Hand-over after the visit to the hoist dealer

The dealer supplies repair shops and steel yards. He needs a hand-chain geared beam trolley for 3 t: it runs on the lower flange of an I-beam, carries a hoist, and a person on the floor moves it with an endless chain. He would take 1,500 a year.

**What it meets**
- GB/T 706 I-beams 20b to 32a, flanges 102 to 130 mm wide, slope 1:6. He wants one stock item for all of them, set to width on site.
- The hoist's own top hook, DIN 15401 No. 1, which needs a 45 mm opening. The load must hang under the middle of the beam.
- Hand chain DIN 766, 5 x 18.5, which he stocks.
- End stops: angles on the beam's web, as wide as the trolley. They must never strike a wheel.

**Targets**
- 3 t working load, and 1.5 times that in proof without lasting bend.
- At full load, at most 200 N on the chain, and at most 6 m of chain per metre travelled.
- At most 380 mm long along the beam. Ducts run beside some beams, so nothing may reach further than 220 mm from the beam's centre line.
- Most beams are closed at both ends. Two fitters lift the trolley up there, with no single lift above 50 kg.
- A broken wheel or axle must not drop the load.
- Indoors, with grinding dust. Nobody will service the wheels.

**Money and maker**
Factory cost should stay under 220 euros. The maker is a steel fabricator with a machine shop. It has no press that can bend heavy plate, and only two welders.

The designer's answer:

**What 3 t does to four wheels**

The load is 3,000 kg x 9.8 = 29.4 kN, or 44.1 kN in proof. Shared evenly, each wheel carries 7.35 kN. On an uneven beam two wheels may carry everything, so axles and bearings are sized for 14.7 kN.

The sloping flange also pushes the wheels outwards with a sixth of their load, 2.45 kN a side. The wheels sit inboard of the sides that carry them, so both effects spread the sides apart. That moment sizes most of the frame.

**A frame that opens**

A welded yoke would be stiff, but it needs a version for every beam width and cannot get onto a beam with closed ends. I use two flat side plates, joined below the beam by two cross bolts, with a hanger plate between them. The plain side slides off the bolts, so the trolley goes up in two lots.

Tubes on the bolts set the width. Each bolt carries two 67 mm sleeves, a 12 mm spacer and four spare 4 mm shims. For the narrowest beam the spares sit outside the plain plate. Moved inside, they add up to 28 mm, which covers 102 to 130 mm in steps of 4. The stack stays 230 mm long, so the same bolts always fit. A left-and-right-hand spindle would set the width without steps, but it adds costly threads.

**Side plates, hanger and bolts**

The wheel load acts 53.5 mm inside the plate's middle and about 102 mm above the bolts. Each plate therefore sees 14.7 kN x 53.5 mm + 2.45 kN x 102 mm = 1,040 N m. Across the bolt holes 149 mm of plate is left. At 20 mm thick that gives 104 MPa, and 156 in proof. A 12 mm plate would reach about 410 MPa in proof, past the 355 of S355.

The hanger is cut from the same 20 mm S355. One thickness for both sides and the hanger serves the cost aim. Its 45 mm eye keeps the hook central; a hook on a bare bolt would wander sideways. The metal round the eye is 25.5 mm wide, and 29.4 kN over both sides gives 29 MPa, and 43 in proof.

Each M36 bolt takes half a plate's moment, about 445 N m at the plate's inner face. The 53 mm sleeves stay closed across their whole face if the clamp exceeds 445 N m / 9.9 mm = 45 kN plus half the outward push, about 46 kN in all, or twice that if one bolt took everything. Tightening to 800 N m gives about 110 kN. If one bolt took the whole moment in proof, bending at the 31 mm thread root would be at most about 450 MPa, plus 135 from the clamp. Tempered 42CrMo4 yields above 650. An M30 bolt could see up to 800 MPa from bending alone.

Spring pins lock the nuts. Because the stack keeps its length, the pin holes line up again after a change of width.

**Wheels that are also gears**

The treads are cones with the beam's 1:6 slope, 124 mm across at the flange. The wheel flanges stand 105 mm apart, 3 mm more than the narrowest beam.

On the drive side the flanges carry 57 teeth of module 2.5. A separate gear ring would cost another part and more width. Nobody will grease these open teeth, and soft ones would wear fast when dry, so wheel and pinion teeth are to be induction-hardened, at extra cost. The parts list names only their steels so far and must still call for it. Both kinds of wheel come from one C45 forging. Turned from 150 mm bar, a 4 kg wheel would start at 8 kg, and there are 6,000 a year.

Each wheel runs on a sealed double-row 3207 bearing under the tread. It takes the side thrust and the tilting of an off-centre load. Two single-row bearings would take 34 mm of width instead of 27. A drawn cover closes the end towards the web against dust.

The axles are turned S355, welded into the plates. With 14.7 kN acting 43.5 mm from the plate, the 35 mm spigot alone would see 152 MPa, and 228 in proof, still well below the yield of S355.

**How much gearing a person needs**

I take 2 % rolling drag, 588 N. A chain wheel fixed straight to a track wheel would need about 620 N of pull. Each unit of ratio costs about 1 m of chain per metre. The ratio must therefore lie between 3.1 and 5.6, and a 12-tooth pinion gives 4.75.

The pinion sits between the two geared wheels and drives both, so one wheel may lift and the other still pulls. The whole drive hangs on one plate, and a change of width never touches the mesh. Driving both sides would need a cross shaft that changes length.

**Keeping the chain clear of the bolts**

The falls hang almost in line with the bolt ends. The chain's plane therefore stands 56.5 mm outside the plate, which leaves 10 mm between chain and bolts. To hold the reach down, the chain wheel's hub runs 27 mm inwards from that plane and only 9 mm outwards.

The pinion shaft turns in two bronze bushes in a welded tube. The chain wheel is sand-cast iron, since ten shaped pockets would be slow to machine. Two 10 mm rods stand 2 mm off its rim, less than the 5 mm chain wire, so no link can climb out.

**End stops and broken wheels**

Both sides end 166 mm from the middle, 11 mm beyond the wheels. The shop cannot bend 20 mm plate, so both get 6 mm bumpers welded across their ends, which also guard the teeth. Plates and bumpers rise as high as the wheels, 74 mm above the axles. If they ended at 39 mm, a higher stop would miss them and strike the wheels.

The bumpers also reach 37 mm over the beam's flange, with their lower edges 14 to 20 mm above it. If all four wheels fail, the frame drops about 14 mm before they land; crane practice allows 25. Lugs welded between the wheels would have to end above the pinion, which goes in from inside, and the frame would drop over 40 mm. At rest, 7.35 kN at a bumper's tip, 63 mm from the plate, gives 35 MPa in its 116 mm of depth. The shock of the drop comes on top and must be tried.

If one side's wheels fail, the trolley slides sideways until that side's bumpers meet the web, after 10 mm on the narrowest beam and 23 on the widest. The trolley also tilts, on the widest beam by up to 25 mm in 198, to bring the load under the surviving wheels. This draws the bumpers' lower corners back by 2 mm, so the web stops the slide after about 25 mm, or at the latest the failed side's plate does, 26 mm from the flange's edge. Of the 40 mm by which the surviving wheels overlap the flange, about 14 are left, or 12 where the play is 5 mm. The rounded edges of tread and flange, 3 and about 5.5 mm in radius, take about 7 of these, so the failure of one side must be tried too, on a 128 mm flange.

**Making and buying**

- Plates, hanger and bumpers are laser cut. The plates' axle and tube seats are bored in one set-up, because they set the gear mesh.
- Axles, tube, bolts, sleeves, bushes and rods are turned. Bearing seats are ground, after the teeth are hardened.
- Welding is kept to short beads in a jig, for the two welders.
- Bearings, circlips, nuts, pins, key and washer are bought in standard sizes.

**Order of assembly**

1. Weld axles and bumpers to both plates, and the tube to the drive plate. Ream the tube, then coat with fits and clamp faces masked.
2. Press in guide rods and bushes. Push the pinion shaft in from inside, then fit key, chain wheel, washer, nut and split pin.
3. Press bearings into the wheels. Fit the wheels, axle rings, covers and bore rings.
4. Push the bolts through the drive plate, each with its outer shim, nut and pin. Add sleeves, hanger, sleeves and the plain side.
5. Add spares, shims and nuts, tighten, drill and pin. Proof-load.

**Check against the brief**

- 3 t and 1.5 times in proof: met by calculation for plates, hanger, bolts and axles; wheels, bearings and welds to be tested, by proof-loading every trolley.
- Beams 102 to 130 mm: met. Play is 3 mm on some widths and 5 on others, because of the 4 mm steps.
- Load under the middle: met to within 4.5 mm. The hanger sits up to 2 mm from midway between the plates, and half the beam play adds up to 2.5.
- Hook and chain: met. The chain wheel must come off to hang the chain.
- Pull of 200 N: about 130 N at the largest tread radius, before tooth and bush friction; to be tested.
- Chain per metre: met, 5.1 m at worst.
- Length: met, 332 mm.
- Reach: met, at most 195 mm, at the widest setting.
- Lifts: met, about 23 and 36 kg. The whole trolley weighs about 60 kg, so it should not go up in one piece.
- Stops clear of wheels: met. Both sides' ends stand 11 mm beyond the wheels, from 20 mm above the flange up to the wheels' tops.
- Broken wheel or axle: to be tested. The drop of about 14 mm is within the 25 mm of crane practice, but the bumpers must still pass a drop test.
- Dust without service: to be tested for the bearings, which are sealed and covered; missed so far for the geared wheels. Their open teeth are to be hardened to run without grease, but how long they last dry in grinding dust must still be found by trial.
- 220 euros: not costed; bought parts, forgings, hardening and shop hours must be priced for 1,500 a year before release. One thickness for side plates and hanger, one forging for all wheels and plain tubes for the width serve it.

Two more trade-offs remain. Nothing brakes the trolley, so it suits level beams only. The chain wheel's walls are 3.5 mm beside the pockets and under 3 at the mouth, thin for sand casting, and the first castings must prove them.

Next:

1. Try the bumpers under load, once with all wheels off and once with one side's; release waits for this.
2. Call for the hardening in the parts list, then try the hardened teeth dry in grinding dust; release waits for this too.
3. Price the trolley for 1,500 a year; release waits for this as well.

design.py (build123d, millimetres) builds the pieces and their assembly, and ends with product, the parts list, where each made piece names the folder of its shop programs. Its other words: bodies: what moves as one, the first standing still; joins: how the copies of a body hold; joints: a tree, each at 0 in the pose drawn; flexible: thin and springy; couples: gears, screws, belts and cables; rolls: how it runs on the floor; order: each copy with the way it comes from, and how far; show: about six seconds of the product at work; set: formed after fitting; along: threaded on before the wire is fixed; carries: the load of its use; yearly: how many are made in a year; spec: the ratings, loads, sizes and flows of such a product; tolerances: datums, sizes and fits that matter, by piece.

FILE: design.py
"""Hand-chain geared beam trolley, 3 t."""
from math import acos, atan2, cos, degrees, pi, radians, sin, tan

from build123d import *


# Side plates; heights count from the wheel axles. The ears rise as high as the wheels, so that the runway's stops (angles
# on the web, as wide as the trolley) meet the bumpers on the ears' ends and never a wheel
PLATE_T, CORNER_R = 20, 2
EAR_Y, EAR_Z0, EAR_Z1, EAR_R = 160, -73.75, 42, 8
SHOULDER_Y, SHOULDER_Z = 137, 126
CREST_Y, CREST_Z = 72, 216
NOTCH_Y, NOTCH_DEPTH = 36, 16
AXLE_Y, SHAFT_Z = 81, 32
BOLT_Y, BOLT_Z = 54, 161
# A bumper beside each wheel reaches 37 over the beam's flange. If one side's wheels or axles break, its bumpers meet the
# web before the other side slides off; if all four break, the bumpers land on the flange after about 14
BUMPER_W, BUMPER_T = 83, 6

# Hanger; the eye takes a 3 t hoist's top hook, DIN 15401 No. 1
HANGER_R, EYE_Z, EYE_D = 48, 70, 45

# M36 cross bolts and ISO 4032 nuts. 800 N m clamps each stack with 110 kN on unpainted faces; the rated load asks 46 kN
BOLT_D, BOLT_CHAMFER, BOLT_TURNS = 36, 3, (-30, -60)
BOLT_PITCH, BOLT_THREAD, BOLT_HOLE = 4, 44, 37
NUT_AF, NUT_H = 55, 31

# Each nut is drilled together with its bolt at assembly and locked to it by an ISO 8752 spring pin. The stack keeps its length
# when the width is changed, so the plain-side nut is then tightened until its pin goes in again
PIN_D, PIN_BORE, PIN_SLIT = 8, 5, 1

# Width setting: the spares, moved inside, suit GB/T 706 I-beams 20b to 32a (flanges 102 to 130, slope 1:6) in steps of 4
BEAM_W, BEAM_PLAY, BEAM_SLOPE = 102, 3, 1 / 6
SLEEVE_D, SLEEVE_L, SPACER_L = 53, 67, 12
SHIM_T = 4  # one lies under each nut as its washer
SHIMS = 4  # spare, behind the plain plate
SPARE_L = SPACER_L + SHIMS * SHIM_T
INNER_X = PLATE_T / 2 + SLEEVE_L
OUTER_X = INNER_X + PLATE_T
STACK_L = 2 * (OUTER_X + SHIM_T) + SPARE_L
BOLT_L, PIN_Z = STACK_L + 2 * (NUT_H + BOLT_CHAMFER), (STACK_L + NUT_H) / 2

# Gears, 4.75 : 1; 4.8 m of hand chain move the trolley 1 m
MODULE, PRESSURE_ANGLE, WHEEL_TEETH, BACKLASH, ROOT_R = 2.5, 20, 57, 0.2, 0.7
PINION_TEETH, PINION_SHIFT, PINION_W = 12, 0.3, 21
PINION_D = MODULE * (PINION_TEETH + 2 + 2 * PINION_SHIFT)

# Track wheels; lengths count from the back face
WHEEL_W, WHEEL_GAP = 58, 8
FLANGE_D, FLANGE_W = MODULE * (WHEEL_TEETH + 2), 15
TREAD_D, TREAD_R = 124, 3
TREAD_Z = INNER_X - WHEEL_GAP - (BEAM_W + BEAM_PLAY) / 2
NOSE_D = TREAD_D - 2 * BEAM_SLOPE * (WHEEL_W - TREAD_Z)
AXLE_Z = FLANGE_D / 2

# A double-row 3207-2RS C3 bearing under each tread, held by DIN 471 and DIN 472 rings
AXLE_D, RACE_D, BEARING_D, BEARING_W, BEARING_R = 35, 47, 72, 27, 1.1
SEAT_Z, BACK_BORE, COLLAR_D, COLLAR_R, AXLE_END = 22, 64, 44, 1, 5
AXLE_GROOVE_D, AXLE_GROOVE_W, AXLE_RING_D, AXLE_RING_T, AXLE_RING_GAP = 33, 1.6, 41, 1.5, 5
BORE_GROOVE_D, BORE_GROOVE_W, BORE_RING_D, BORE_RING_T, BORE_RING_GAP = 75, 2.65, 62, 2.5, 15

# Dust cover over the axle's end
DOME_D, DOME_H, DOME_R = 50, 8, 3
COVER_D, COVER_T = 71, 1  # its flange lies between the bearing and the bore's ring
COVER_Z = SEAT_Z + BEARING_W
COLLAR_L, AXLE_GROOVE_Z, BORE_GROOVE_Z = WHEEL_GAP + SEAT_Z, WHEEL_GAP + COVER_Z, COVER_Z + COVER_T

# DIN 766 5 x 18.5 hand chain, hung on site
CHAIN_WIRE, CHAIN_W = 5, 17
CHAIN_GAP = 10
CHAIN_X = OUTER_X + SHIM_T + NUT_H + BOLT_CHAMFER + CHAIN_GAP + CHAIN_W / 2

# Chain wheel; lengths count from the chain's plane
RIM_D, DISH_D, STEP_D, STEP_DEPTH, WEB_D, WEB_T = 138, 110, 98, 2, 90, 9
RIM_W = 25
HUB_D, BOSS_D, HUB_Z1 = 32, 24, 9
HUB_BORE, HUB_Z0, HUB_PROUD = 15, -27, 0.5  # the hub stands proud of its seat, so that the nut clamps it
CAST_R, LINK_R, LIP_R, DRAFT = 3, 2, 1.5, 1
POCKETS, POCKET_R, POCKET_L, POCKET_W = 10, 55.5, 31, CHAIN_W + 1
POCKET_FLARE = 40  # degrees; the pockets' ends lean back above the middle of the wire, so that links swing in and out
GROOVE_R, GROOVE_W, RIB_R, MOUTH_W = 49.5, 6.5, 62, 21
HUB_L = HUB_Z1 - HUB_Z0

# Drive shaft in its tube, greased through a hole between the bushes
TUBE_D, GREASE_D, GREASE_Z = 28, 2.5, 10
SPIGOT_D, TUBE_BORE, SHAFT_D, END_PLAY = 26, 21, 18, 1
BUSH_L, BUSH_FLANGE_D, BUSH_FLANGE_T = 15, 24, 2
KEY_W, KEY_L, KEYSEAT, KEYWAY = 5, 32, 3, 2.3  # DIN 6885 A; 18 MPa on the hub at rated load, 59 in a stall
TUBE_L = CHAIN_X + HUB_Z0 - END_PLAY / 2 - BUSH_FLANGE_T - OUTER_X
JOURNAL_L = PLATE_T + TUBE_L + 2 * BUSH_FLANGE_T + END_PLAY
HUB_SEAT_Z = JOURNAL_L + HUB_L - HUB_PROUD
KEY_Z = JOURNAL_L + HUB_L / 2

# M8 end of the drive shaft; DIN 7349 washer, DIN 935 slotted nut tightened to 10 N m, ISO 1234 split pin
STUD_D, STUD_PITCH, STUD_L = 8, 1.25, 16
RELIEF_D, RELIEF_W = 6.2, 2.5
WASHER_D, WASHER_BORE, WASHER_T = 21, 8.4, 4
HUB_NUT_AF, HUB_NUT_H, SLOT_W, SLOT_Z = 13, 9.5, 2.5, 6.5
SPLIT_HOLE, SPLIT_D, SPLIT_EYE, SPLIT_BEND = 2, 1.8, 3.6, 2
HUB_NUT_Z = JOURNAL_L + HUB_L + WASHER_T
SPLIT_Z = HUB_NUT_Z + SLOT_Z + SLOT_W / 2

# Chain guide rods, too near the rim for a link to ride over a rib; the chain wheel comes off its shaft to take the chain
ROD_D, ROD_L, ROD_Y = 10, CHAIN_X + RIM_W / 2 - OUTER_X, 76
ROD_HOLE, ROD_LEAD = 9.9, 1.5  # the knurled end is pressed in until it is flush with the plate's inner face

# Fits on the diameter, lead-ins and broken edges
SLIP = 0.04
BUSH_TIGHT, RUN = 0.06, 0.12  # pressing closes a bush's bore by about 0.04
OUTER_TIGHT, INNER_SLIP = 0.02, 0.02  # N6 on the bearing ring that turns under the load, g6 in the one that stands
KEY_TIGHT = 0.02  # across the keyseat, which is N9; the hub's keyway is JS9
CHAMFER, BREAK = 1, 0.5

UP = (Align.CENTER, Align.CENTER, Align.MIN)
DOWN = (Align.CENTER, Align.CENTER, Align.MAX)
ASIDE = (Align.MIN, Align.CENTER, Align.MIN)


def pair(y, z):
    return [(-y, z), (y, z)]


AXLES, BOLTS, RODS = pair(AXLE_Y, 0), pair(BOLT_Y, BOLT_Z), pair(ROD_Y, SHAFT_Z)


def rims(builder, z):
    """The round edges at height z, smallest first."""
    return builder.edges().filter_by(GeomType.CIRCLE).filter_by_position(Axis.Z, z - 0.01, z + 0.01).sort_by(SortBy.RADIUS)


def ring(outside, bore, length, slit=0, edge=0):
    with BuildPart() as part:
        Cylinder(outside / 2, length, align=UP)
        Hole(bore / 2)
        if edge:
            chamfer(part.edges().filter_by(GeomType.CIRCLE), edge)
        if slit:
            Box(outside, slit, length, align=ASIDE, mode=Mode.SUBTRACT)
    return part.part


def hexagon_nut(d, across, height):
    with BuildPart() as nut:
        Cylinder(across * 0.6, height, align=UP)
        for end in nut.faces().filter_by(Axis.Z):
            chamfer(end.edges(), across * 0.1, angle=30, reference=end)
        with BuildSketch():
            RegularPolygon(across / 2, 6, major_radius=False)
        extrude(amount=height, mode=Mode.INTERSECT)
        Hole(d / 2)
    return nut.part


def tooth_gaps(teeth, shift=0):
    """The gaps of an involute gear that has a tooth on +x."""
    pitch_r, pressure = MODULE * teeth / 2, radians(PRESSURE_ANGLE)
    base_r, root_r, past_r = pitch_r * cos(pressure), pitch_r + MODULE * (shift - 1.25), pitch_r + MODULE * (shift + 1.1)
    half_tooth = (pi / 2 + 2 * shift * tan(pressure) - BACKLASH / MODULE) / teeth + tan(pressure) - pressure

    def flank(r):
        roll = acos(min(1, base_r / r))
        angle = pi / teeth - half_tooth + tan(roll) - roll
        return r * cos(angle), r * sin(angle)

    with BuildSketch() as gap:
        with BuildLine():
            Spline([flank(root_r + (past_r - root_r) * i / 5) for i in range(6)])
            Line(flank(past_r), (past_r + 1, 0))
            mirror(about=Plane.XZ)
            x, y = flank(root_r)
            RadiusArc((x, y), (x, -y), root_r)
        make_face()
        fillet(gap.vertices().group_by(Axis.X)[0], ROOT_R)
    with BuildSketch() as gaps:
        with PolarLocations(0, teeth, 180 / teeth):
            add(gap.sketch)
    return gaps.sketch


def plate_outline():
    with BuildSketch() as outline:
        with BuildLine():
            Polyline((0, EAR_Z0), (EAR_Y, EAR_Z0), (EAR_Y, EAR_Z1), (SHOULDER_Y, EAR_Z1), (SHOULDER_Y, SHOULDER_Z),
                     (CREST_Y, CREST_Z), (NOTCH_Y, CREST_Z))
            mirror(about=Plane.YZ)
            SagittaArc((NOTCH_Y, CREST_Z), (-NOTCH_Y, CREST_Z), NOTCH_DEPTH)
        make_face()
        fillet(outline.vertices().filter_by_position(Axis.Y, SHOULDER_Z, CREST_Z + 1), CORNER_R)
        fillet(outline.vertices().group_by(Axis.Y)[1].sort_by(Axis.X)[1:3], EAR_R)
        with Locations(BOLTS):
            Circle(BOLT_HOLE / 2, mode=Mode.SUBTRACT)
    return outline.sketch


def bored_plate():
    with BuildPart() as plate:
        extrude(plate_outline(), PLATE_T, dir=(0, 0, 1))
        with Locations((0, 0, PLATE_T)), Locations(AXLES):
            CounterSinkHole(AXLE_D / 2, AXLE_D / 2 + CHAMFER, counter_sink_angle=90)
    return plate.part


def make_plain_plate():
    return bored_plate()


def make_drive_plate():
    with BuildPart() as plate:
        add(bored_plate())
        with Locations((0, SHAFT_Z)):
            Hole(SPIGOT_D / 2)
        with Locations(RODS):
            Hole(ROD_HOLE / 2)
    return plate.part


def make_bumper():
    with BuildPart() as bumper:
        with BuildSketch() as outline:
            Rectangle(BUMPER_W, EAR_Z1 - EAR_Z0, align=Align.MIN)
            fillet(outline.vertices().group_by(Axis.X)[-1], CORNER_R)
        extrude(amount=BUMPER_T)
    return bumper.part


def hanger_outline():
    with BuildSketch() as outline:
        Polygon(*pair(BOLT_Y, 0), (0, EYE_Z), align=None)
        offset(amount=HANGER_R)
        with Locations((0, EYE_Z)):
            Circle(EYE_D / 2, mode=Mode.SUBTRACT)
        with Locations(pair(BOLT_Y, 0)):
            Circle(BOLT_HOLE / 2, mode=Mode.SUBTRACT)
    return outline.sketch


def make_hanger():
    with BuildPart() as hanger:
        extrude(hanger_outline(), PLATE_T)
        chamfer(hanger.edges().filter_by(GeomType.CIRCLE).group_by(SortBy.RADIUS)[1], CHAMFER)
    return hanger.part


def make_cross_bolt():
    with BuildPart() as bolt:
        Cylinder(BOLT_D / 2, BOLT_L)
        chamfer(bolt.edges().filter_by(GeomType.CIRCLE), BOLT_CHAMFER)
        with Locations(Plane.XZ), Locations((0, -PIN_Z), (0, PIN_Z)):
            Hole(PIN_D / 2)
    return bolt.part


def make_sleeve():
    return ring(SLEEVE_D, BOLT_HOLE, SLEEVE_L, edge=BREAK)


def make_spacer():
    return ring(SLEEVE_D, BOLT_HOLE, SPACER_L, edge=BREAK)


def make_shim():
    return ring(SLEEVE_D, BOLT_HOLE, SHIM_T)


def make_plain_wheel():
    with BuildPart() as wheel:
        with BuildSketch(Plane.XZ):
            Polygon((0, 0), (FLANGE_D / 2, 0), (FLANGE_D / 2, FLANGE_W), (TREAD_D / 2, TREAD_Z),
                    (NOSE_D / 2, WHEEL_W), (0, WHEEL_W), align=None)
        revolve()
        fillet(rims(wheel, TREAD_Z) + rims(wheel, WHEEL_W), TREAD_R)
        chamfer(rims(wheel, 0), CHAMFER)
        with Locations((0, 0, WHEEL_W)):
            CounterBoreHole(BACK_BORE / 2, (BEARING_D - OUTER_TIGHT) / 2, WHEEL_W - SEAT_Z)
        chamfer([rims(wheel, 0)[0], rims(wheel, WHEEL_W)[0]], BREAK)
        with Locations((0, 0, SEAT_Z)):
            Cylinder(BEARING_D / 2 + BREAK, RELIEF_W, align=UP, mode=Mode.SUBTRACT)  # grinding relief
        with Locations((0, 0, BORE_GROOVE_Z)):
            Cylinder(BORE_GROOVE_D / 2, BORE_GROOVE_W, align=UP, mode=Mode.SUBTRACT)
    return wheel.part


def make_geared_wheel():
    with BuildPart() as wheel:
        add(make_plain_wheel())
        extrude(tooth_gaps(WHEEL_TEETH), TREAD_Z, dir=(0, 0, 1), mode=Mode.SUBTRACT)
    return wheel.part


def make_axle():
    """Its collar stands on the plate's inner face; it is welded there, and the spigot ends flush with the outer face."""
    with BuildPart() as axle:
        Cylinder((AXLE_D - SLIP) / 2, PLATE_T, align=DOWN)
        Cylinder(COLLAR_D / 2, COLLAR_L, align=UP)
        Cylinder((AXLE_D - INNER_SLIP) / 2, AXLE_GROOVE_Z + AXLE_END, align=UP)
        fillet([rims(axle, z)[0] for z in (0, COLLAR_L)], COLLAR_R)
        chamfer(rims(axle, -PLATE_T) + rims(axle, AXLE_GROOVE_Z + AXLE_END), CHAMFER)
        with BuildSketch(Plane.XY.offset(AXLE_GROOVE_Z)):
            Circle(COLLAR_D / 2)
            Circle(AXLE_GROOVE_D / 2, mode=Mode.SUBTRACT)
        extrude(amount=AXLE_GROOVE_W, mode=Mode.SUBTRACT)
    return axle.part


def make_dust_cover():
    with BuildPart() as cover:
        with BuildSketch(Plane.XZ):
            with BuildLine():
                wall, low = (DOME_D - COVER_T) / 2, COVER_T / 2
                FilletPolyline((0, low + DOME_H), (wall, low + DOME_H), (wall, low), (COVER_D / 2, low), radius=DOME_R + low)
            trace(line_width=COVER_T)
        revolve()
    return cover.part


def make_bearing_tube():
    with BuildPart() as tube:
        Cylinder(TUBE_D / 2, TUBE_L, align=UP)
        Cylinder(SPIGOT_D / 2 - BREAK, RELIEF_W, align=DOWN)
        with Locations((0, 0, -RELIEF_W)):
            Cylinder((SPIGOT_D - SLIP) / 2, PLATE_T - RELIEF_W, align=DOWN)
        Hole(TUBE_BORE / 2)
        chamfer(rims(tube, TUBE_L) + rims(tube, -PLATE_T), BREAK)
        with Locations(Plane.ZX.offset(TUBE_D / 2)), Locations((GREASE_Z, 0)):
            Hole(GREASE_D / 2, TUBE_D / 2)
    return tube.part


def make_bush():
    with BuildPart() as bush:
        Cylinder(BUSH_FLANGE_D / 2, BUSH_FLANGE_T, align=DOWN)
        Cylinder((TUBE_BORE + BUSH_TIGHT) / 2, BUSH_L, align=UP)
        Hole(SHAFT_D / 2)
        chamfer(rims(bush, BUSH_L) + rims(bush, -BUSH_FLANGE_T)[:1], BREAK)
    return bush.part


def make_pinion_shaft():
    with BuildPart() as shaft:
        Cylinder(PINION_D / 2, PINION_W, align=DOWN)
        chamfer(rims(shaft, -PINION_W), CHAMFER)
        extrude(tooth_gaps(PINION_TEETH, PINION_SHIFT), PINION_W, dir=(0, 0, -1), mode=Mode.SUBTRACT)
        Cylinder(SHAFT_D / 2 - BREAK, RELIEF_W, align=UP)
        with Locations((0, 0, RELIEF_W)):
            Cylinder((SHAFT_D - RUN) / 2, JOURNAL_L - RELIEF_W, align=UP)
        Cylinder((HUB_BORE - SLIP) / 2, HUB_SEAT_Z, align=UP)
        fillet(rims(shaft, JOURNAL_L)[0], BREAK)
        chamfer(rims(shaft, HUB_SEAT_Z), BREAK)
        with Locations((0, 0, HUB_SEAT_Z)):
            Cylinder(RELIEF_D / 2, RELIEF_W, align=UP)
        with Locations((0, 0, HUB_SEAT_Z + RELIEF_W)):
            Cylinder(STUD_D / 2, STUD_L - RELIEF_W, align=UP)
        chamfer(rims(shaft, HUB_SEAT_Z + STUD_L), CHAMFER)
        with BuildSketch(Plane.YZ.offset(HUB_BORE / 2 - KEYSEAT)), Locations((0, KEY_Z)):
            SlotOverall(KEY_L, KEY_W - KEY_TIGHT, rotation=90)
        extrude(amount=KEY_W, mode=Mode.SUBTRACT)
        with Locations(Plane.YZ), Locations((0, SPLIT_Z)):
            Hole(SPLIT_HOLE / 2)
    return shaft.part


def chain_wheel_disc():
    """Hub with its conical boss, stepped dish and solid rim."""
    with BuildPart() as disc:
        with BuildSketch(Plane.XZ) as outline:
            step = RIM_W / 2 - STEP_DEPTH
            side = [(HUB_D / 2 + DRAFT, WEB_T / 2), (WEB_D / 2, WEB_T / 2), (STEP_D / 2, step), (DISH_D / 2 - STEP_DEPTH, step),
                    (DISH_D / 2, RIM_W / 2), (RIM_D / 2, RIM_W / 2)]
            Polygon((0, HUB_Z0), (HUB_D / 2, HUB_Z0), *[(r, -z) for r, z in side], *side[::-1], (BOSS_D / 2, HUB_Z1), (0, HUB_Z1), align=None)
            fillet(outline.vertices().filter_by_position(Axis.X, HUB_D / 2 + DRAFT, DISH_D / 2), CAST_R)
            fillet(outline.vertices().group_by(Axis.X)[-1], LIP_R)
        revolve()
    return disc.part


def chain_track():
    """The room that the chain takes: a groove for the upright links and a pocket for each flat one."""
    with BuildPart() as pocket:
        waist, mouth = POCKET_R + CHAIN_WIRE / 2, RIM_D / 2
        for r, flare in ((POCKET_R, 0), (waist, 0), (mouth, (mouth - waist) * tan(radians(POCKET_FLARE)))):
            with BuildSketch(Plane.YZ.offset(r)):
                SlotOverall(POCKET_L + 2 * flare, POCKET_W)
        loft(ruled=True)
        fillet(pocket.faces().sort_by(Axis.X)[0].edges(), LINK_R)
    with BuildPart() as track:
        with BuildSketch(Plane.XZ) as outline:
            side = [(GROOVE_R, GROOVE_W / 2), (RIB_R, GROOVE_W / 2), (RIM_D / 2 + 1, MOUTH_W / 2)]
            Polygon(*[(r, -z) for r, z in side], *side[::-1], align=None)
            fillet(outline.vertices().group_by(Axis.X)[0], LINK_R)
        revolve()
        with PolarLocations(0, POCKETS):
            add(pocket.part)
    return track.part


def make_chain_wheel():
    with BuildPart() as wheel:
        add(chain_wheel_disc())
        add(chain_track(), mode=Mode.SUBTRACT)
        Hole(HUB_BORE / 2)
        chamfer(rims(wheel, HUB_Z0)[0], BREAK)
        with Locations((0, 0, HUB_Z0)):
            Box(HUB_BORE / 2 + KEYWAY, KEY_W, HUB_L, align=ASIDE, mode=Mode.SUBTRACT)
    return wheel.part


def make_guide_rod():
    with BuildPart() as rod:
        with Locations((0, 0, -ROD_L)):
            Cylinder(ROD_D / 2, ROD_L + PLATE_T, align=UP)
        chamfer(rims(rod, -ROD_L), BREAK)
        chamfer(rims(rod, PLATE_T), BREAK, ROD_LEAD, reference=rod.faces().sort_by(Axis.Z)[-1])
    return rod.part


def make_bearing_inner():
    with BuildPart() as race:
        add(ring(RACE_D, AXLE_D, BEARING_W))
        fillet([rims(race, z)[0] for z in (0, BEARING_W)], BEARING_R)
    return race.part


def make_bearing_outer():
    with BuildPart() as race:
        add(ring(BEARING_D, RACE_D + 2 * SLIP, BEARING_W))
        fillet([rims(race, z)[-1] for z in (0, BEARING_W)], BEARING_R)
    return race.part


def make_axle_ring():
    return ring(AXLE_RING_D, AXLE_GROOVE_D, AXLE_RING_T, AXLE_RING_GAP)


def make_bore_ring():
    return ring(BORE_GROOVE_D, BORE_RING_D, BORE_RING_T, BORE_RING_GAP)


def make_nut():
    with BuildPart() as nut:
        add(hexagon_nut(BOLT_D, NUT_AF, NUT_H))
        with Locations(Plane.XZ), Locations((0, NUT_H / 2)):
            Hole(PIN_D / 2)
    return nut.part


def make_spring_pin():
    return ring(PIN_D, PIN_BORE, NUT_AF, PIN_SLIT, BREAK)


def make_key():
    with BuildPart() as key:
        with BuildSketch(Plane.YZ):
            SlotOverall(KEY_L, KEY_W, rotation=90)
        extrude(amount=KEY_W)
    return key.part


def make_hub_washer():
    return ring(WASHER_D, WASHER_BORE, WASHER_T)


def make_hub_nut():
    with BuildPart() as nut:
        add(hexagon_nut(STUD_D, HUB_NUT_AF, HUB_NUT_H))
        with Locations((0, 0, SLOT_Z)), PolarLocations(0, 6, 30):
            Box(HUB_NUT_AF, SLOT_W, HUB_NUT_H, align=ASIDE, mode=Mode.SUBTRACT)
    return nut.part

def make_split_pin():
    """As fitted, with its legs spread behind the nut."""
    with BuildPart() as pin:
        with BuildSketch():
            Circle(SPLIT_D / 2)
            split(bisect_by=Plane.YZ)
        revolve(axis=Axis((SPLIT_BEND, 0, 0), (0, -1, 0)), revolution_arc=60)
        mirror(about=Plane.YZ)
        Cylinder(SPLIT_D / 2, HUB_NUT_AF + SPLIT_EYE / 2, align=UP)
        with Locations(Plane.XZ), Locations((0, HUB_NUT_AF + SPLIT_EYE / 2)):
            Cylinder(SPLIT_EYE / 2, SPLIT_HOLE)
            Hole(SPLIT_HOLE / 2)
    return pin.part

def place(x, y=0, z=0, way=1, turn=0):
    """A piece's z along +x (way 1) or -x (way -1), z above the axles, turned about +x."""
    return Location((x, y, AXLE_Z + z), (turn, 0, 90 * way)) * Rot(90, 0, 0)


def meshing(y):
    """The turn at which the geared wheel at y meshes with the pinion."""
    line = degrees(atan2(-SHAFT_Z, y))
    return (line + 180 + (180 + line * PINION_TEETH) / WHEEL_TEETH) % (360 / WHEEL_TEETH)


SHIM_XS = [-OUTER_X - SHIM_T, *[OUTER_X + i * SHIM_T for i in range(SHIMS)], OUTER_X + SPARE_L]
PINION_X = BUSH_FLANGE_T + END_PLAY / 2 - INNER_X
WHEELS = {"near geared wheel": (1, -AXLE_Y), "far geared wheel": (1, AXLE_Y),
          "near plain wheel": (-1, -AXLE_Y), "far plain wheel": (-1, AXLE_Y)}

if __name__ == "__main__":
    hubs = [place(way * (WHEEL_GAP - INNER_X), y, way=way) for way, y in WHEELS.values()]
    drive = place(PINION_X, 0, SHAFT_Z, -1)
    bolts = [place(SPARE_L / 2, *at, turn=turn) for at, turn in zip(BOLTS, BOLT_TURNS)]
    bolt_ends = [bolt * Rot(Y=flip) for flip in (180, 0) for bolt in bolts]
    geared_wheel, nut = make_geared_wheel(), make_nut()
    assembly = Compound(children=[
        place(-OUTER_X) * make_drive_plate(),  # Drive plate-1
        place(OUTER_X, way=-1) * make_plain_plate(),  # Plain plate-1
        *[Rot(Z=side) * Location((-OUTER_X, y, AXLE_Z + EAR_Z0), (90, 0, 0)) * make_bumper() for side in (0, 180) for y in (-EAR_Y, EAR_Y + BUMPER_T)],  # Bumper
        place(-PLATE_T / 2, 0, BOLT_Z) * make_hanger(),  # Hanger-1
        *[bolt * make_cross_bolt() for bolt in bolts],  # Cross bolt
        *[place(x, *at) * make_sleeve() for x in (-INNER_X, PLATE_T / 2) for at in BOLTS],  # Sleeve
        *[place(x, *at) * make_shim() for x in SHIM_XS for at in BOLTS],  # Shim
        *[place(OUTER_X + SHIMS * SHIM_T, *at) * make_spacer() for at in BOLTS],  # Spacer
        *[end * Pos(Z=STACK_L / 2) * nut for end in bolt_ends],  # Nut
        *[end * Location((0, NUT_AF / 2, PIN_Z), (90, 0, 0)) * make_spring_pin() for end in bolt_ends],  # Spring pin
        *[hub * Pos(Z=-WHEEL_GAP) * make_axle() for hub in hubs],  # Axle
        *[hub * Rot(Z=meshing(hub.position.Y)) * geared_wheel for hub in hubs[:2]],  # Geared wheel
        *[hub * make_plain_wheel() for hub in hubs[2:]],  # Plain wheel
        *[hub * Pos(Z=SEAT_Z) * make_bearing_inner() for hub in hubs],  # Bearing inner
        *[hub * Pos(Z=SEAT_Z) * make_bearing_outer() for hub in hubs],  # Bearing outer
        *[hub * Pos(Z=COVER_Z) * make_axle_ring() for hub in hubs],  # Axle ring
        *[hub * Pos(Z=COVER_Z) * make_dust_cover() for hub in hubs],  # Dust cover
        *[hub * Pos(Z=BORE_GROOVE_Z) * make_bore_ring() for hub in hubs],  # Bore ring
        place(-OUTER_X, 0, SHAFT_Z, -1) * make_bearing_tube(),  # Bearing tube-1
        place(-INNER_X, 0, SHAFT_Z, -1) * make_bush(),  # Bush-1
        place(-OUTER_X - TUBE_L, 0, SHAFT_Z) * make_bush(),  # Bush-2
        drive * make_pinion_shaft(),  # Pinion shaft-1
        drive * Pos(HUB_BORE / 2 - KEYSEAT, 0, KEY_Z) * make_key(),  # Key-1
        drive * Pos(Z=JOURNAL_L - HUB_Z0) * make_chain_wheel(),  # Chain wheel-1
        drive * Pos(Z=JOURNAL_L + HUB_L) * make_hub_washer(),  # Hub washer-1
        drive * Location((0, 0, HUB_NUT_Z), (0, 0, 30)) * make_hub_nut(),  # Hub nut-1
        drive * Location((HUB_NUT_AF / 2, 0, SPLIT_Z), (0, -90, 90)) * make_split_pin(),  # Split pin-1
        *[place(-OUTER_X, *at) * make_guide_rod() for at in RODS],  # Guide rod
    ])


def made(name, material, finish, **more):
    return {name: {"folder": name.lower().replace(" ", "_"), "material": material, "finish": finish, **more}}


def thread(male, d, pitch, z0, z1):
    return {"male": male, "d": d, "pitch": pitch, "from": [0, 0, z0], "to": [0, 0, z1]}


def put(way, travel, *copies):
    return {"put": list(copies), "from": [way, 0, 0], "travel": travel}


def pin_nut(n, turn):
    return {"put": [f"Spring pin-{n}"], "from": [0, -sin(radians(turn)), cos(radians(turn))], "travel": 60}


def fit(d, z, size, x=0, y=0, **more):
    return {"at": [x, y, z], "d": d, "size": size, **more}


def flanks(x, width, z):
    return [{"at": [x, side * width / 2, z], "place": 0.02} for side in (-1, 1)]


def drawing(datums, *features):
    return {"general": "ISO 2768-mK", "datums": datums, "features": features}


def two(name, n=1):
    """The nth two copies of a piece."""
    return [f"{name}-{2 * n - 1}", f"{name}-{2 * n}"]


RATING, ROLLING_DRAG, STALL_TORQUE = 29400, 0.02, 24  # N; share of the load; N m, from 400 N on the chain
YELLOW, BLUE, BLACK = "#eda622 paint", "#0a6fd6 paint", "blackened steel"
S355, S235, C45, ALLOY = "structural steel S355", "mild steel S235", "steel C45", "alloy steel 42CrMo4"
BEARING = {"bought": "double-row ball bearing 3207-2RS C3 35x72x27", "material": "bearing steel 100Cr6", "finish": "steel"}
TRACK = list(zip((1, 2, 3, 4), WHEELS, two("Geared wheel") + two("Plain wheel")))
PLATE_DATUMS = [[0, SHOULDER_Z, PLATE_T], *[[x, AXLE_D / 2, PLATE_T / 2] for x, _ in AXLES]]
PLATE_HOLES = [*[fit(AXLE_D, PLATE_T / 2, "H7", *at, position=0.05) for at in AXLES],
               *[fit(BOLT_HOLE, PLATE_T / 2, [-0.2, 0.4], *at, position=0.5) for at in BOLTS]]
WHEEL_DRAWING = drawing([[BEARING_D / 2, 0, SEAT_Z + BEARING_W / 2]],
                        fit(BEARING_D - OUTER_TIGHT, SEAT_Z + BEARING_W / 2, [-0.013, 0.006], ra=0.8),
                        fit(BORE_GROOVE_D, BORE_GROOVE_Z + 1, "H12"), {"at": [BACK_BORE / 2 + 1, 0, SEAT_Z], "place": 0.05},
                        {"at": [BORE_GROOVE_D / 2 - 1, 0, BORE_GROOVE_Z + BORE_GROOVE_W], "place": 0.05})


def wheels_on(way, n):
    return [*[put(way, 70, f"@{name}") for name in WHEELS if WHEELS[name][0] == way],
            *[put(way, 20, *two(piece, n)) for piece in ("Axle ring", "Dust cover", "Bore ring")]]


product = {
    "name": "Geared beam trolley, 3 t",
    "yearly": 1500,
    "pieces": {
        **made("Drive plate", S355, YELLOW),
        **made("Plain plate", S355, YELLOW),
        **made("Bumper", S355, YELLOW),
        **made("Axle", S355, YELLOW),
        **made("Bearing tube", S355, YELLOW),
        **made("Hanger", S355, BLUE),
        **made("Cross bolt", ALLOY, BLACK,
               threads=[thread(True, BOLT_D, BOLT_PITCH, s * BOLT_L / 2, s * (BOLT_L / 2 - BOLT_THREAD)) for s in (1, -1)]),
        **made("Sleeve", S235, BLACK),
        **made("Spacer", S235, BLACK),
        **made("Shim", S235, BLACK),
        **made("Geared wheel", C45, BLUE),
        **made("Plain wheel", C45, BLUE),
        **made("Dust cover", "steel DC01", BLACK),
        **made("Bush", "phosphor bronze", "bronze"),
        **made("Pinion shaft", ALLOY, "steel"),
        **made("Chain wheel", "cast iron", YELLOW),
        **made("Guide rod", "free-cutting steel 11SMnPb30", BLACK),
        "Bearing inner": {**BEARING, "grams": 150},
        "Bearing outer": {**BEARING, "grams": 290},
        "Axle ring": {"bought": "circlip DIN 471 35x1.5", "material": "spring steel", "finish": BLACK, "flexible": True},
        "Bore ring": {"bought": "circlip DIN 472 72x2.5", "material": "spring steel", "finish": BLACK, "flexible": True},
        "Nut": {"bought": "hexagon nut M36 ISO 4032, class 8, cross-drilled at assembly", "material": "steel",
                "finish": BLACK, "threads": [thread(False, BOLT_D, BOLT_PITCH, 0, NUT_H)]},
        "Spring pin": {"bought": "slotted spring pin ISO 8752 8x55", "material": "spring steel", "finish": BLACK},
        "Key": {"bought": "parallel key DIN 6885 A 5x5x32", "material": C45, "finish": "steel"},
        "Hub washer": {"bought": "heavy washer DIN 7349 8.4x21x4", "material": "steel", "finish": BLACK},
        "Hub nut": {"bought": "slotted hexagon nut M8 DIN 935, class 8", "material": "steel", "finish": BLACK,
                    "threads": [thread(False, STUD_D, STUD_PITCH, 0, HUB_NUT_H)]},
        "Split pin": {"bought": "split pin ISO 1234 2x16", "material": "steel", "finish": "zinc steel", "set": True},
    },
    "bodies": {
        "frame": ["Drive plate-1"],
        "chain wheel": ["Pinion shaft-1", "Key-1", "Chain wheel-1", "Hub washer-1", "Hub nut-1", "Split pin-1"],
        **{name: [wheel, f"Bearing outer-{n}", f"Dust cover-{n}", f"Bore ring-{n}"] for n, name, wheel in TRACK},
    },
    "joins": [
        # MAG, in a jig: 5 mm fillets round the axle collars, 4 inside the bumpers, 3 round the tube; axle ends and bumper edges are welded and dressed flush. The beads are not drawn
        *[[copy, "Drive plate-1", "weld"] for copy in (*two("Axle"), *two("Bumper"), "Bearing tube-1")],
        *[[copy, "Plain plate-1", "weld"] for copy in (*two("Axle", 2), *two("Bumper", 2))],
        *[[f"Spring pin-{n}", f"Nut-{n}", "press"] for n in (1, 2, 3, 4)],
        *[[copy, "Bearing tube-1", "press"] for copy in two("Bush")],
        *[[f"Bearing outer-{n}", wheel, "press"] for n, _, wheel in TRACK],
        *[[copy, "Drive plate-1", "press"] for copy in two("Guide rod")],
    ],
    "joints": [
        {"name": "chain wheel", "type": "hinge", "on": "frame", "moves": "chain wheel", "at": [-OUTER_X, 0, AXLE_Z + SHAFT_Z], "axis": [1, 0, 0]},
        *[{"name": name, "type": "hinge", "on": "frame", "moves": name,
           "at": [way * (COLLAR_L + BEARING_W / 2 - INNER_X), y, AXLE_Z], "axis": [1, 0, 0]} for name, (way, y) in WHEELS.items()],
    ],
    "couples": [{"follows": name, "drive": "chain wheel", "ratio": -PINION_TEETH / WHEEL_TEETH, "between": [wheel, "Pinion shaft-1"]}
                for _, name, wheel in TRACK[:2]],
    "rolls": {"along": [0, 1, 0], "wheels": [[name, wheel] for _, name, wheel in TRACK], "driven_by": "near geared wheel"},
    "order": [
        {"group": "drive frame", "steps": [
            {"put": ["Drive plate-1"]}, put(1, 30, *two("Axle")), put(-1, 30, "Bearing tube-1"),
            {"put": ["Bumper-1"], "from": [0, -1, 0], "travel": 20}, {"put": ["Bumper-2"], "from": [0, 1, 0], "travel": 20}]},
        {"group": "plain frame", "steps": [
            {"put": ["Plain plate-1"]}, put(-1, 30, *two("Axle", 2)),
            {"put": ["Bumper-3"], "from": [0, 1, 0], "travel": 20}, {"put": ["Bumper-4"], "from": [0, -1, 0], "travel": 20}]},
        *[{"group": name, "steps": [{"put": [wheel]}, put(WHEELS[name][0], 50, f"Bearing outer-{n}", f"Bearing inner-{n}")]}
          for n, name, wheel in TRACK],
        {"group": "plain side", "steps": [{"put": ["@plain frame"]}, *wheels_on(-1, 2)]},
        *[{"group": f"bolt {n}", "steps": [{"put": [f"Cross bolt-{n}"]}, put(-1, 45, f"Shim-{n}"), put(-1, 40, f"Nut-{n}"), pin_nut(n, turn)]}
          for n, turn in enumerate(BOLT_TURNS, 1)],
        {"put": ["@drive frame"]}, put(-1, 50, *two("Guide rod")),
        put(1, 70, "Bush-1"), put(-1, 25, "Bush-2"), put(1, 170, "Pinion shaft-1"),
        {"put": ["Key-1"], "from": [0, -1, 0], "travel": 15},
        put(-1, 55, "Chain wheel-1"), put(-1, 20, "Hub washer-1"), put(-1, 20, "Hub nut-1"),
        {"put": ["Split pin-1"], "from": [0, 1, 0], "travel": 20},
        *wheels_on(1, 1),
        put(-1, 270, "@bolt 1"), put(-1, 270, "@bolt 2"),
        put(1, 250, *two("Sleeve")), put(1, 180, "Hanger-1"), put(1, 160, *two("Sleeve", 2)), put(1, 160, "@plain side"),
        *[put(1, 75, *two("Shim", n + 2)) for n in range(SHIMS)],
        put(1, 60, *two("Spacer")), put(1, 45, *two("Shim", SHIMS + 2)), put(1, 40, *two("Nut", 2)),
        *[pin_nut(n, turn) for n, turn in enumerate(BOLT_TURNS, 3)],
    ],
    "show": [{"move": {"chain wheel": 1080}, "seconds": 3}, {"move": {"chain wheel": 0}, "seconds": 3}],
    "carries": [{"on": ["Hanger-1"], "newtons": RATING}],
    "spec": {
        "loads": [{"on": "Hanger-1", "newtons": RATING, "way": [0, 0, 1], "at": [0, 0, AXLE_Z + BOLT_Z + EYE_Z + EYE_D / 2]},
                  {"joint": "chain wheel", "newton_metres": STALL_TORQUE}],
        "work": [{"drive": "chain wheel", "by": "arm", "out": "near geared wheel", "travel": 360 * PINION_TEETH // WHEEL_TEETH,
                  "newtons": ROLLING_DRAG * RATING * (TREAD_D + NOSE_D) / 4}],
    },
    "tolerances": {
        "Drive plate": drawing(PLATE_DATUMS, *PLATE_HOLES, fit(SPIGOT_D, PLATE_T / 2, "H7", 0, SHAFT_Z, position=0.05),
                               *[fit(ROD_HOLE, PLATE_T / 2, "H11", *at) for at in RODS]),
        "Plain plate": drawing(PLATE_DATUMS, *PLATE_HOLES),
        "Geared wheel": WHEEL_DRAWING,
        "Plain wheel": WHEEL_DRAWING,
        "Axle": drawing([[COLLAR_D / 2 - 1, 0, COLLAR_L], [AXLE_D / 2, 0, COLLAR_L + BEARING_W / 2]],
                        fit(AXLE_D - INNER_SLIP, COLLAR_L + BEARING_W / 2, [-0.005, 0.011], ra=0.8),
                        fit(AXLE_D - SLIP, -PLATE_T / 2, "js8", position=0.05),
                        fit(AXLE_GROOVE_D, AXLE_GROOVE_Z + 1, "h12"), {"at": [COLLAR_D / 2 - 1, 0, 0], "place": 0.1},
                        {"at": [AXLE_D / 2 - BREAK, 0, AXLE_GROOVE_Z + AXLE_GROOVE_W], "place": 0.05}),
        "Bearing tube": drawing([[TUBE_D / 2 - BREAK, 0, 0], [SPIGOT_D / 2, 0, -PLATE_T / 2]], fit(SPIGOT_D - SLIP, -PLATE_T / 2, "js8"),
                                fit(TUBE_BORE, 0, "H7", position=0.1)),
        "Bush": drawing([[TUBE_BORE / 2, 0, BUSH_L / 2], [BUSH_FLANGE_D / 2 - 1, 0, 0]], fit(TUBE_BORE + BUSH_TIGHT, BUSH_L / 2, "js7"),
                        fit(SHAFT_D, BUSH_L / 2, "H8", position=0.05, ra=0.8)),
        "Pinion shaft": drawing([[SHAFT_D / 2, 0, JOURNAL_L / 2], [BUSH_FLANGE_D / 2 - 1, 0, 0]], fit(SHAFT_D - RUN, JOURNAL_L / 2, "h6", ra=0.4),
                                fit(HUB_BORE - SLIP, JOURNAL_L + 1, "js8"), {"at": [SHAFT_D / 2 - BREAK, 0, JOURNAL_L], "place": 0.1},
                                *flanks(HUB_BORE / 2 - KEYSEAT / 2, KEY_W - KEY_TIGHT, KEY_Z)),
        "Chain wheel": drawing([[-BOSS_D / 2, 0, HUB_Z0], [-HUB_BORE / 2, 0, 0]], fit(HUB_BORE, 0, "H7"),
                               {"at": [-WASHER_D / 2, 0, HUB_Z1], "place": 0.2}, *flanks((HUB_BORE + KEYWAY) / 2, KEY_W, 0)),
        "Cross bolt": drawing([[BOLT_D / 2, 0, 0]], *[fit(PIN_D, z, "H12") for z in (-PIN_Z, PIN_Z)]),
    },
}
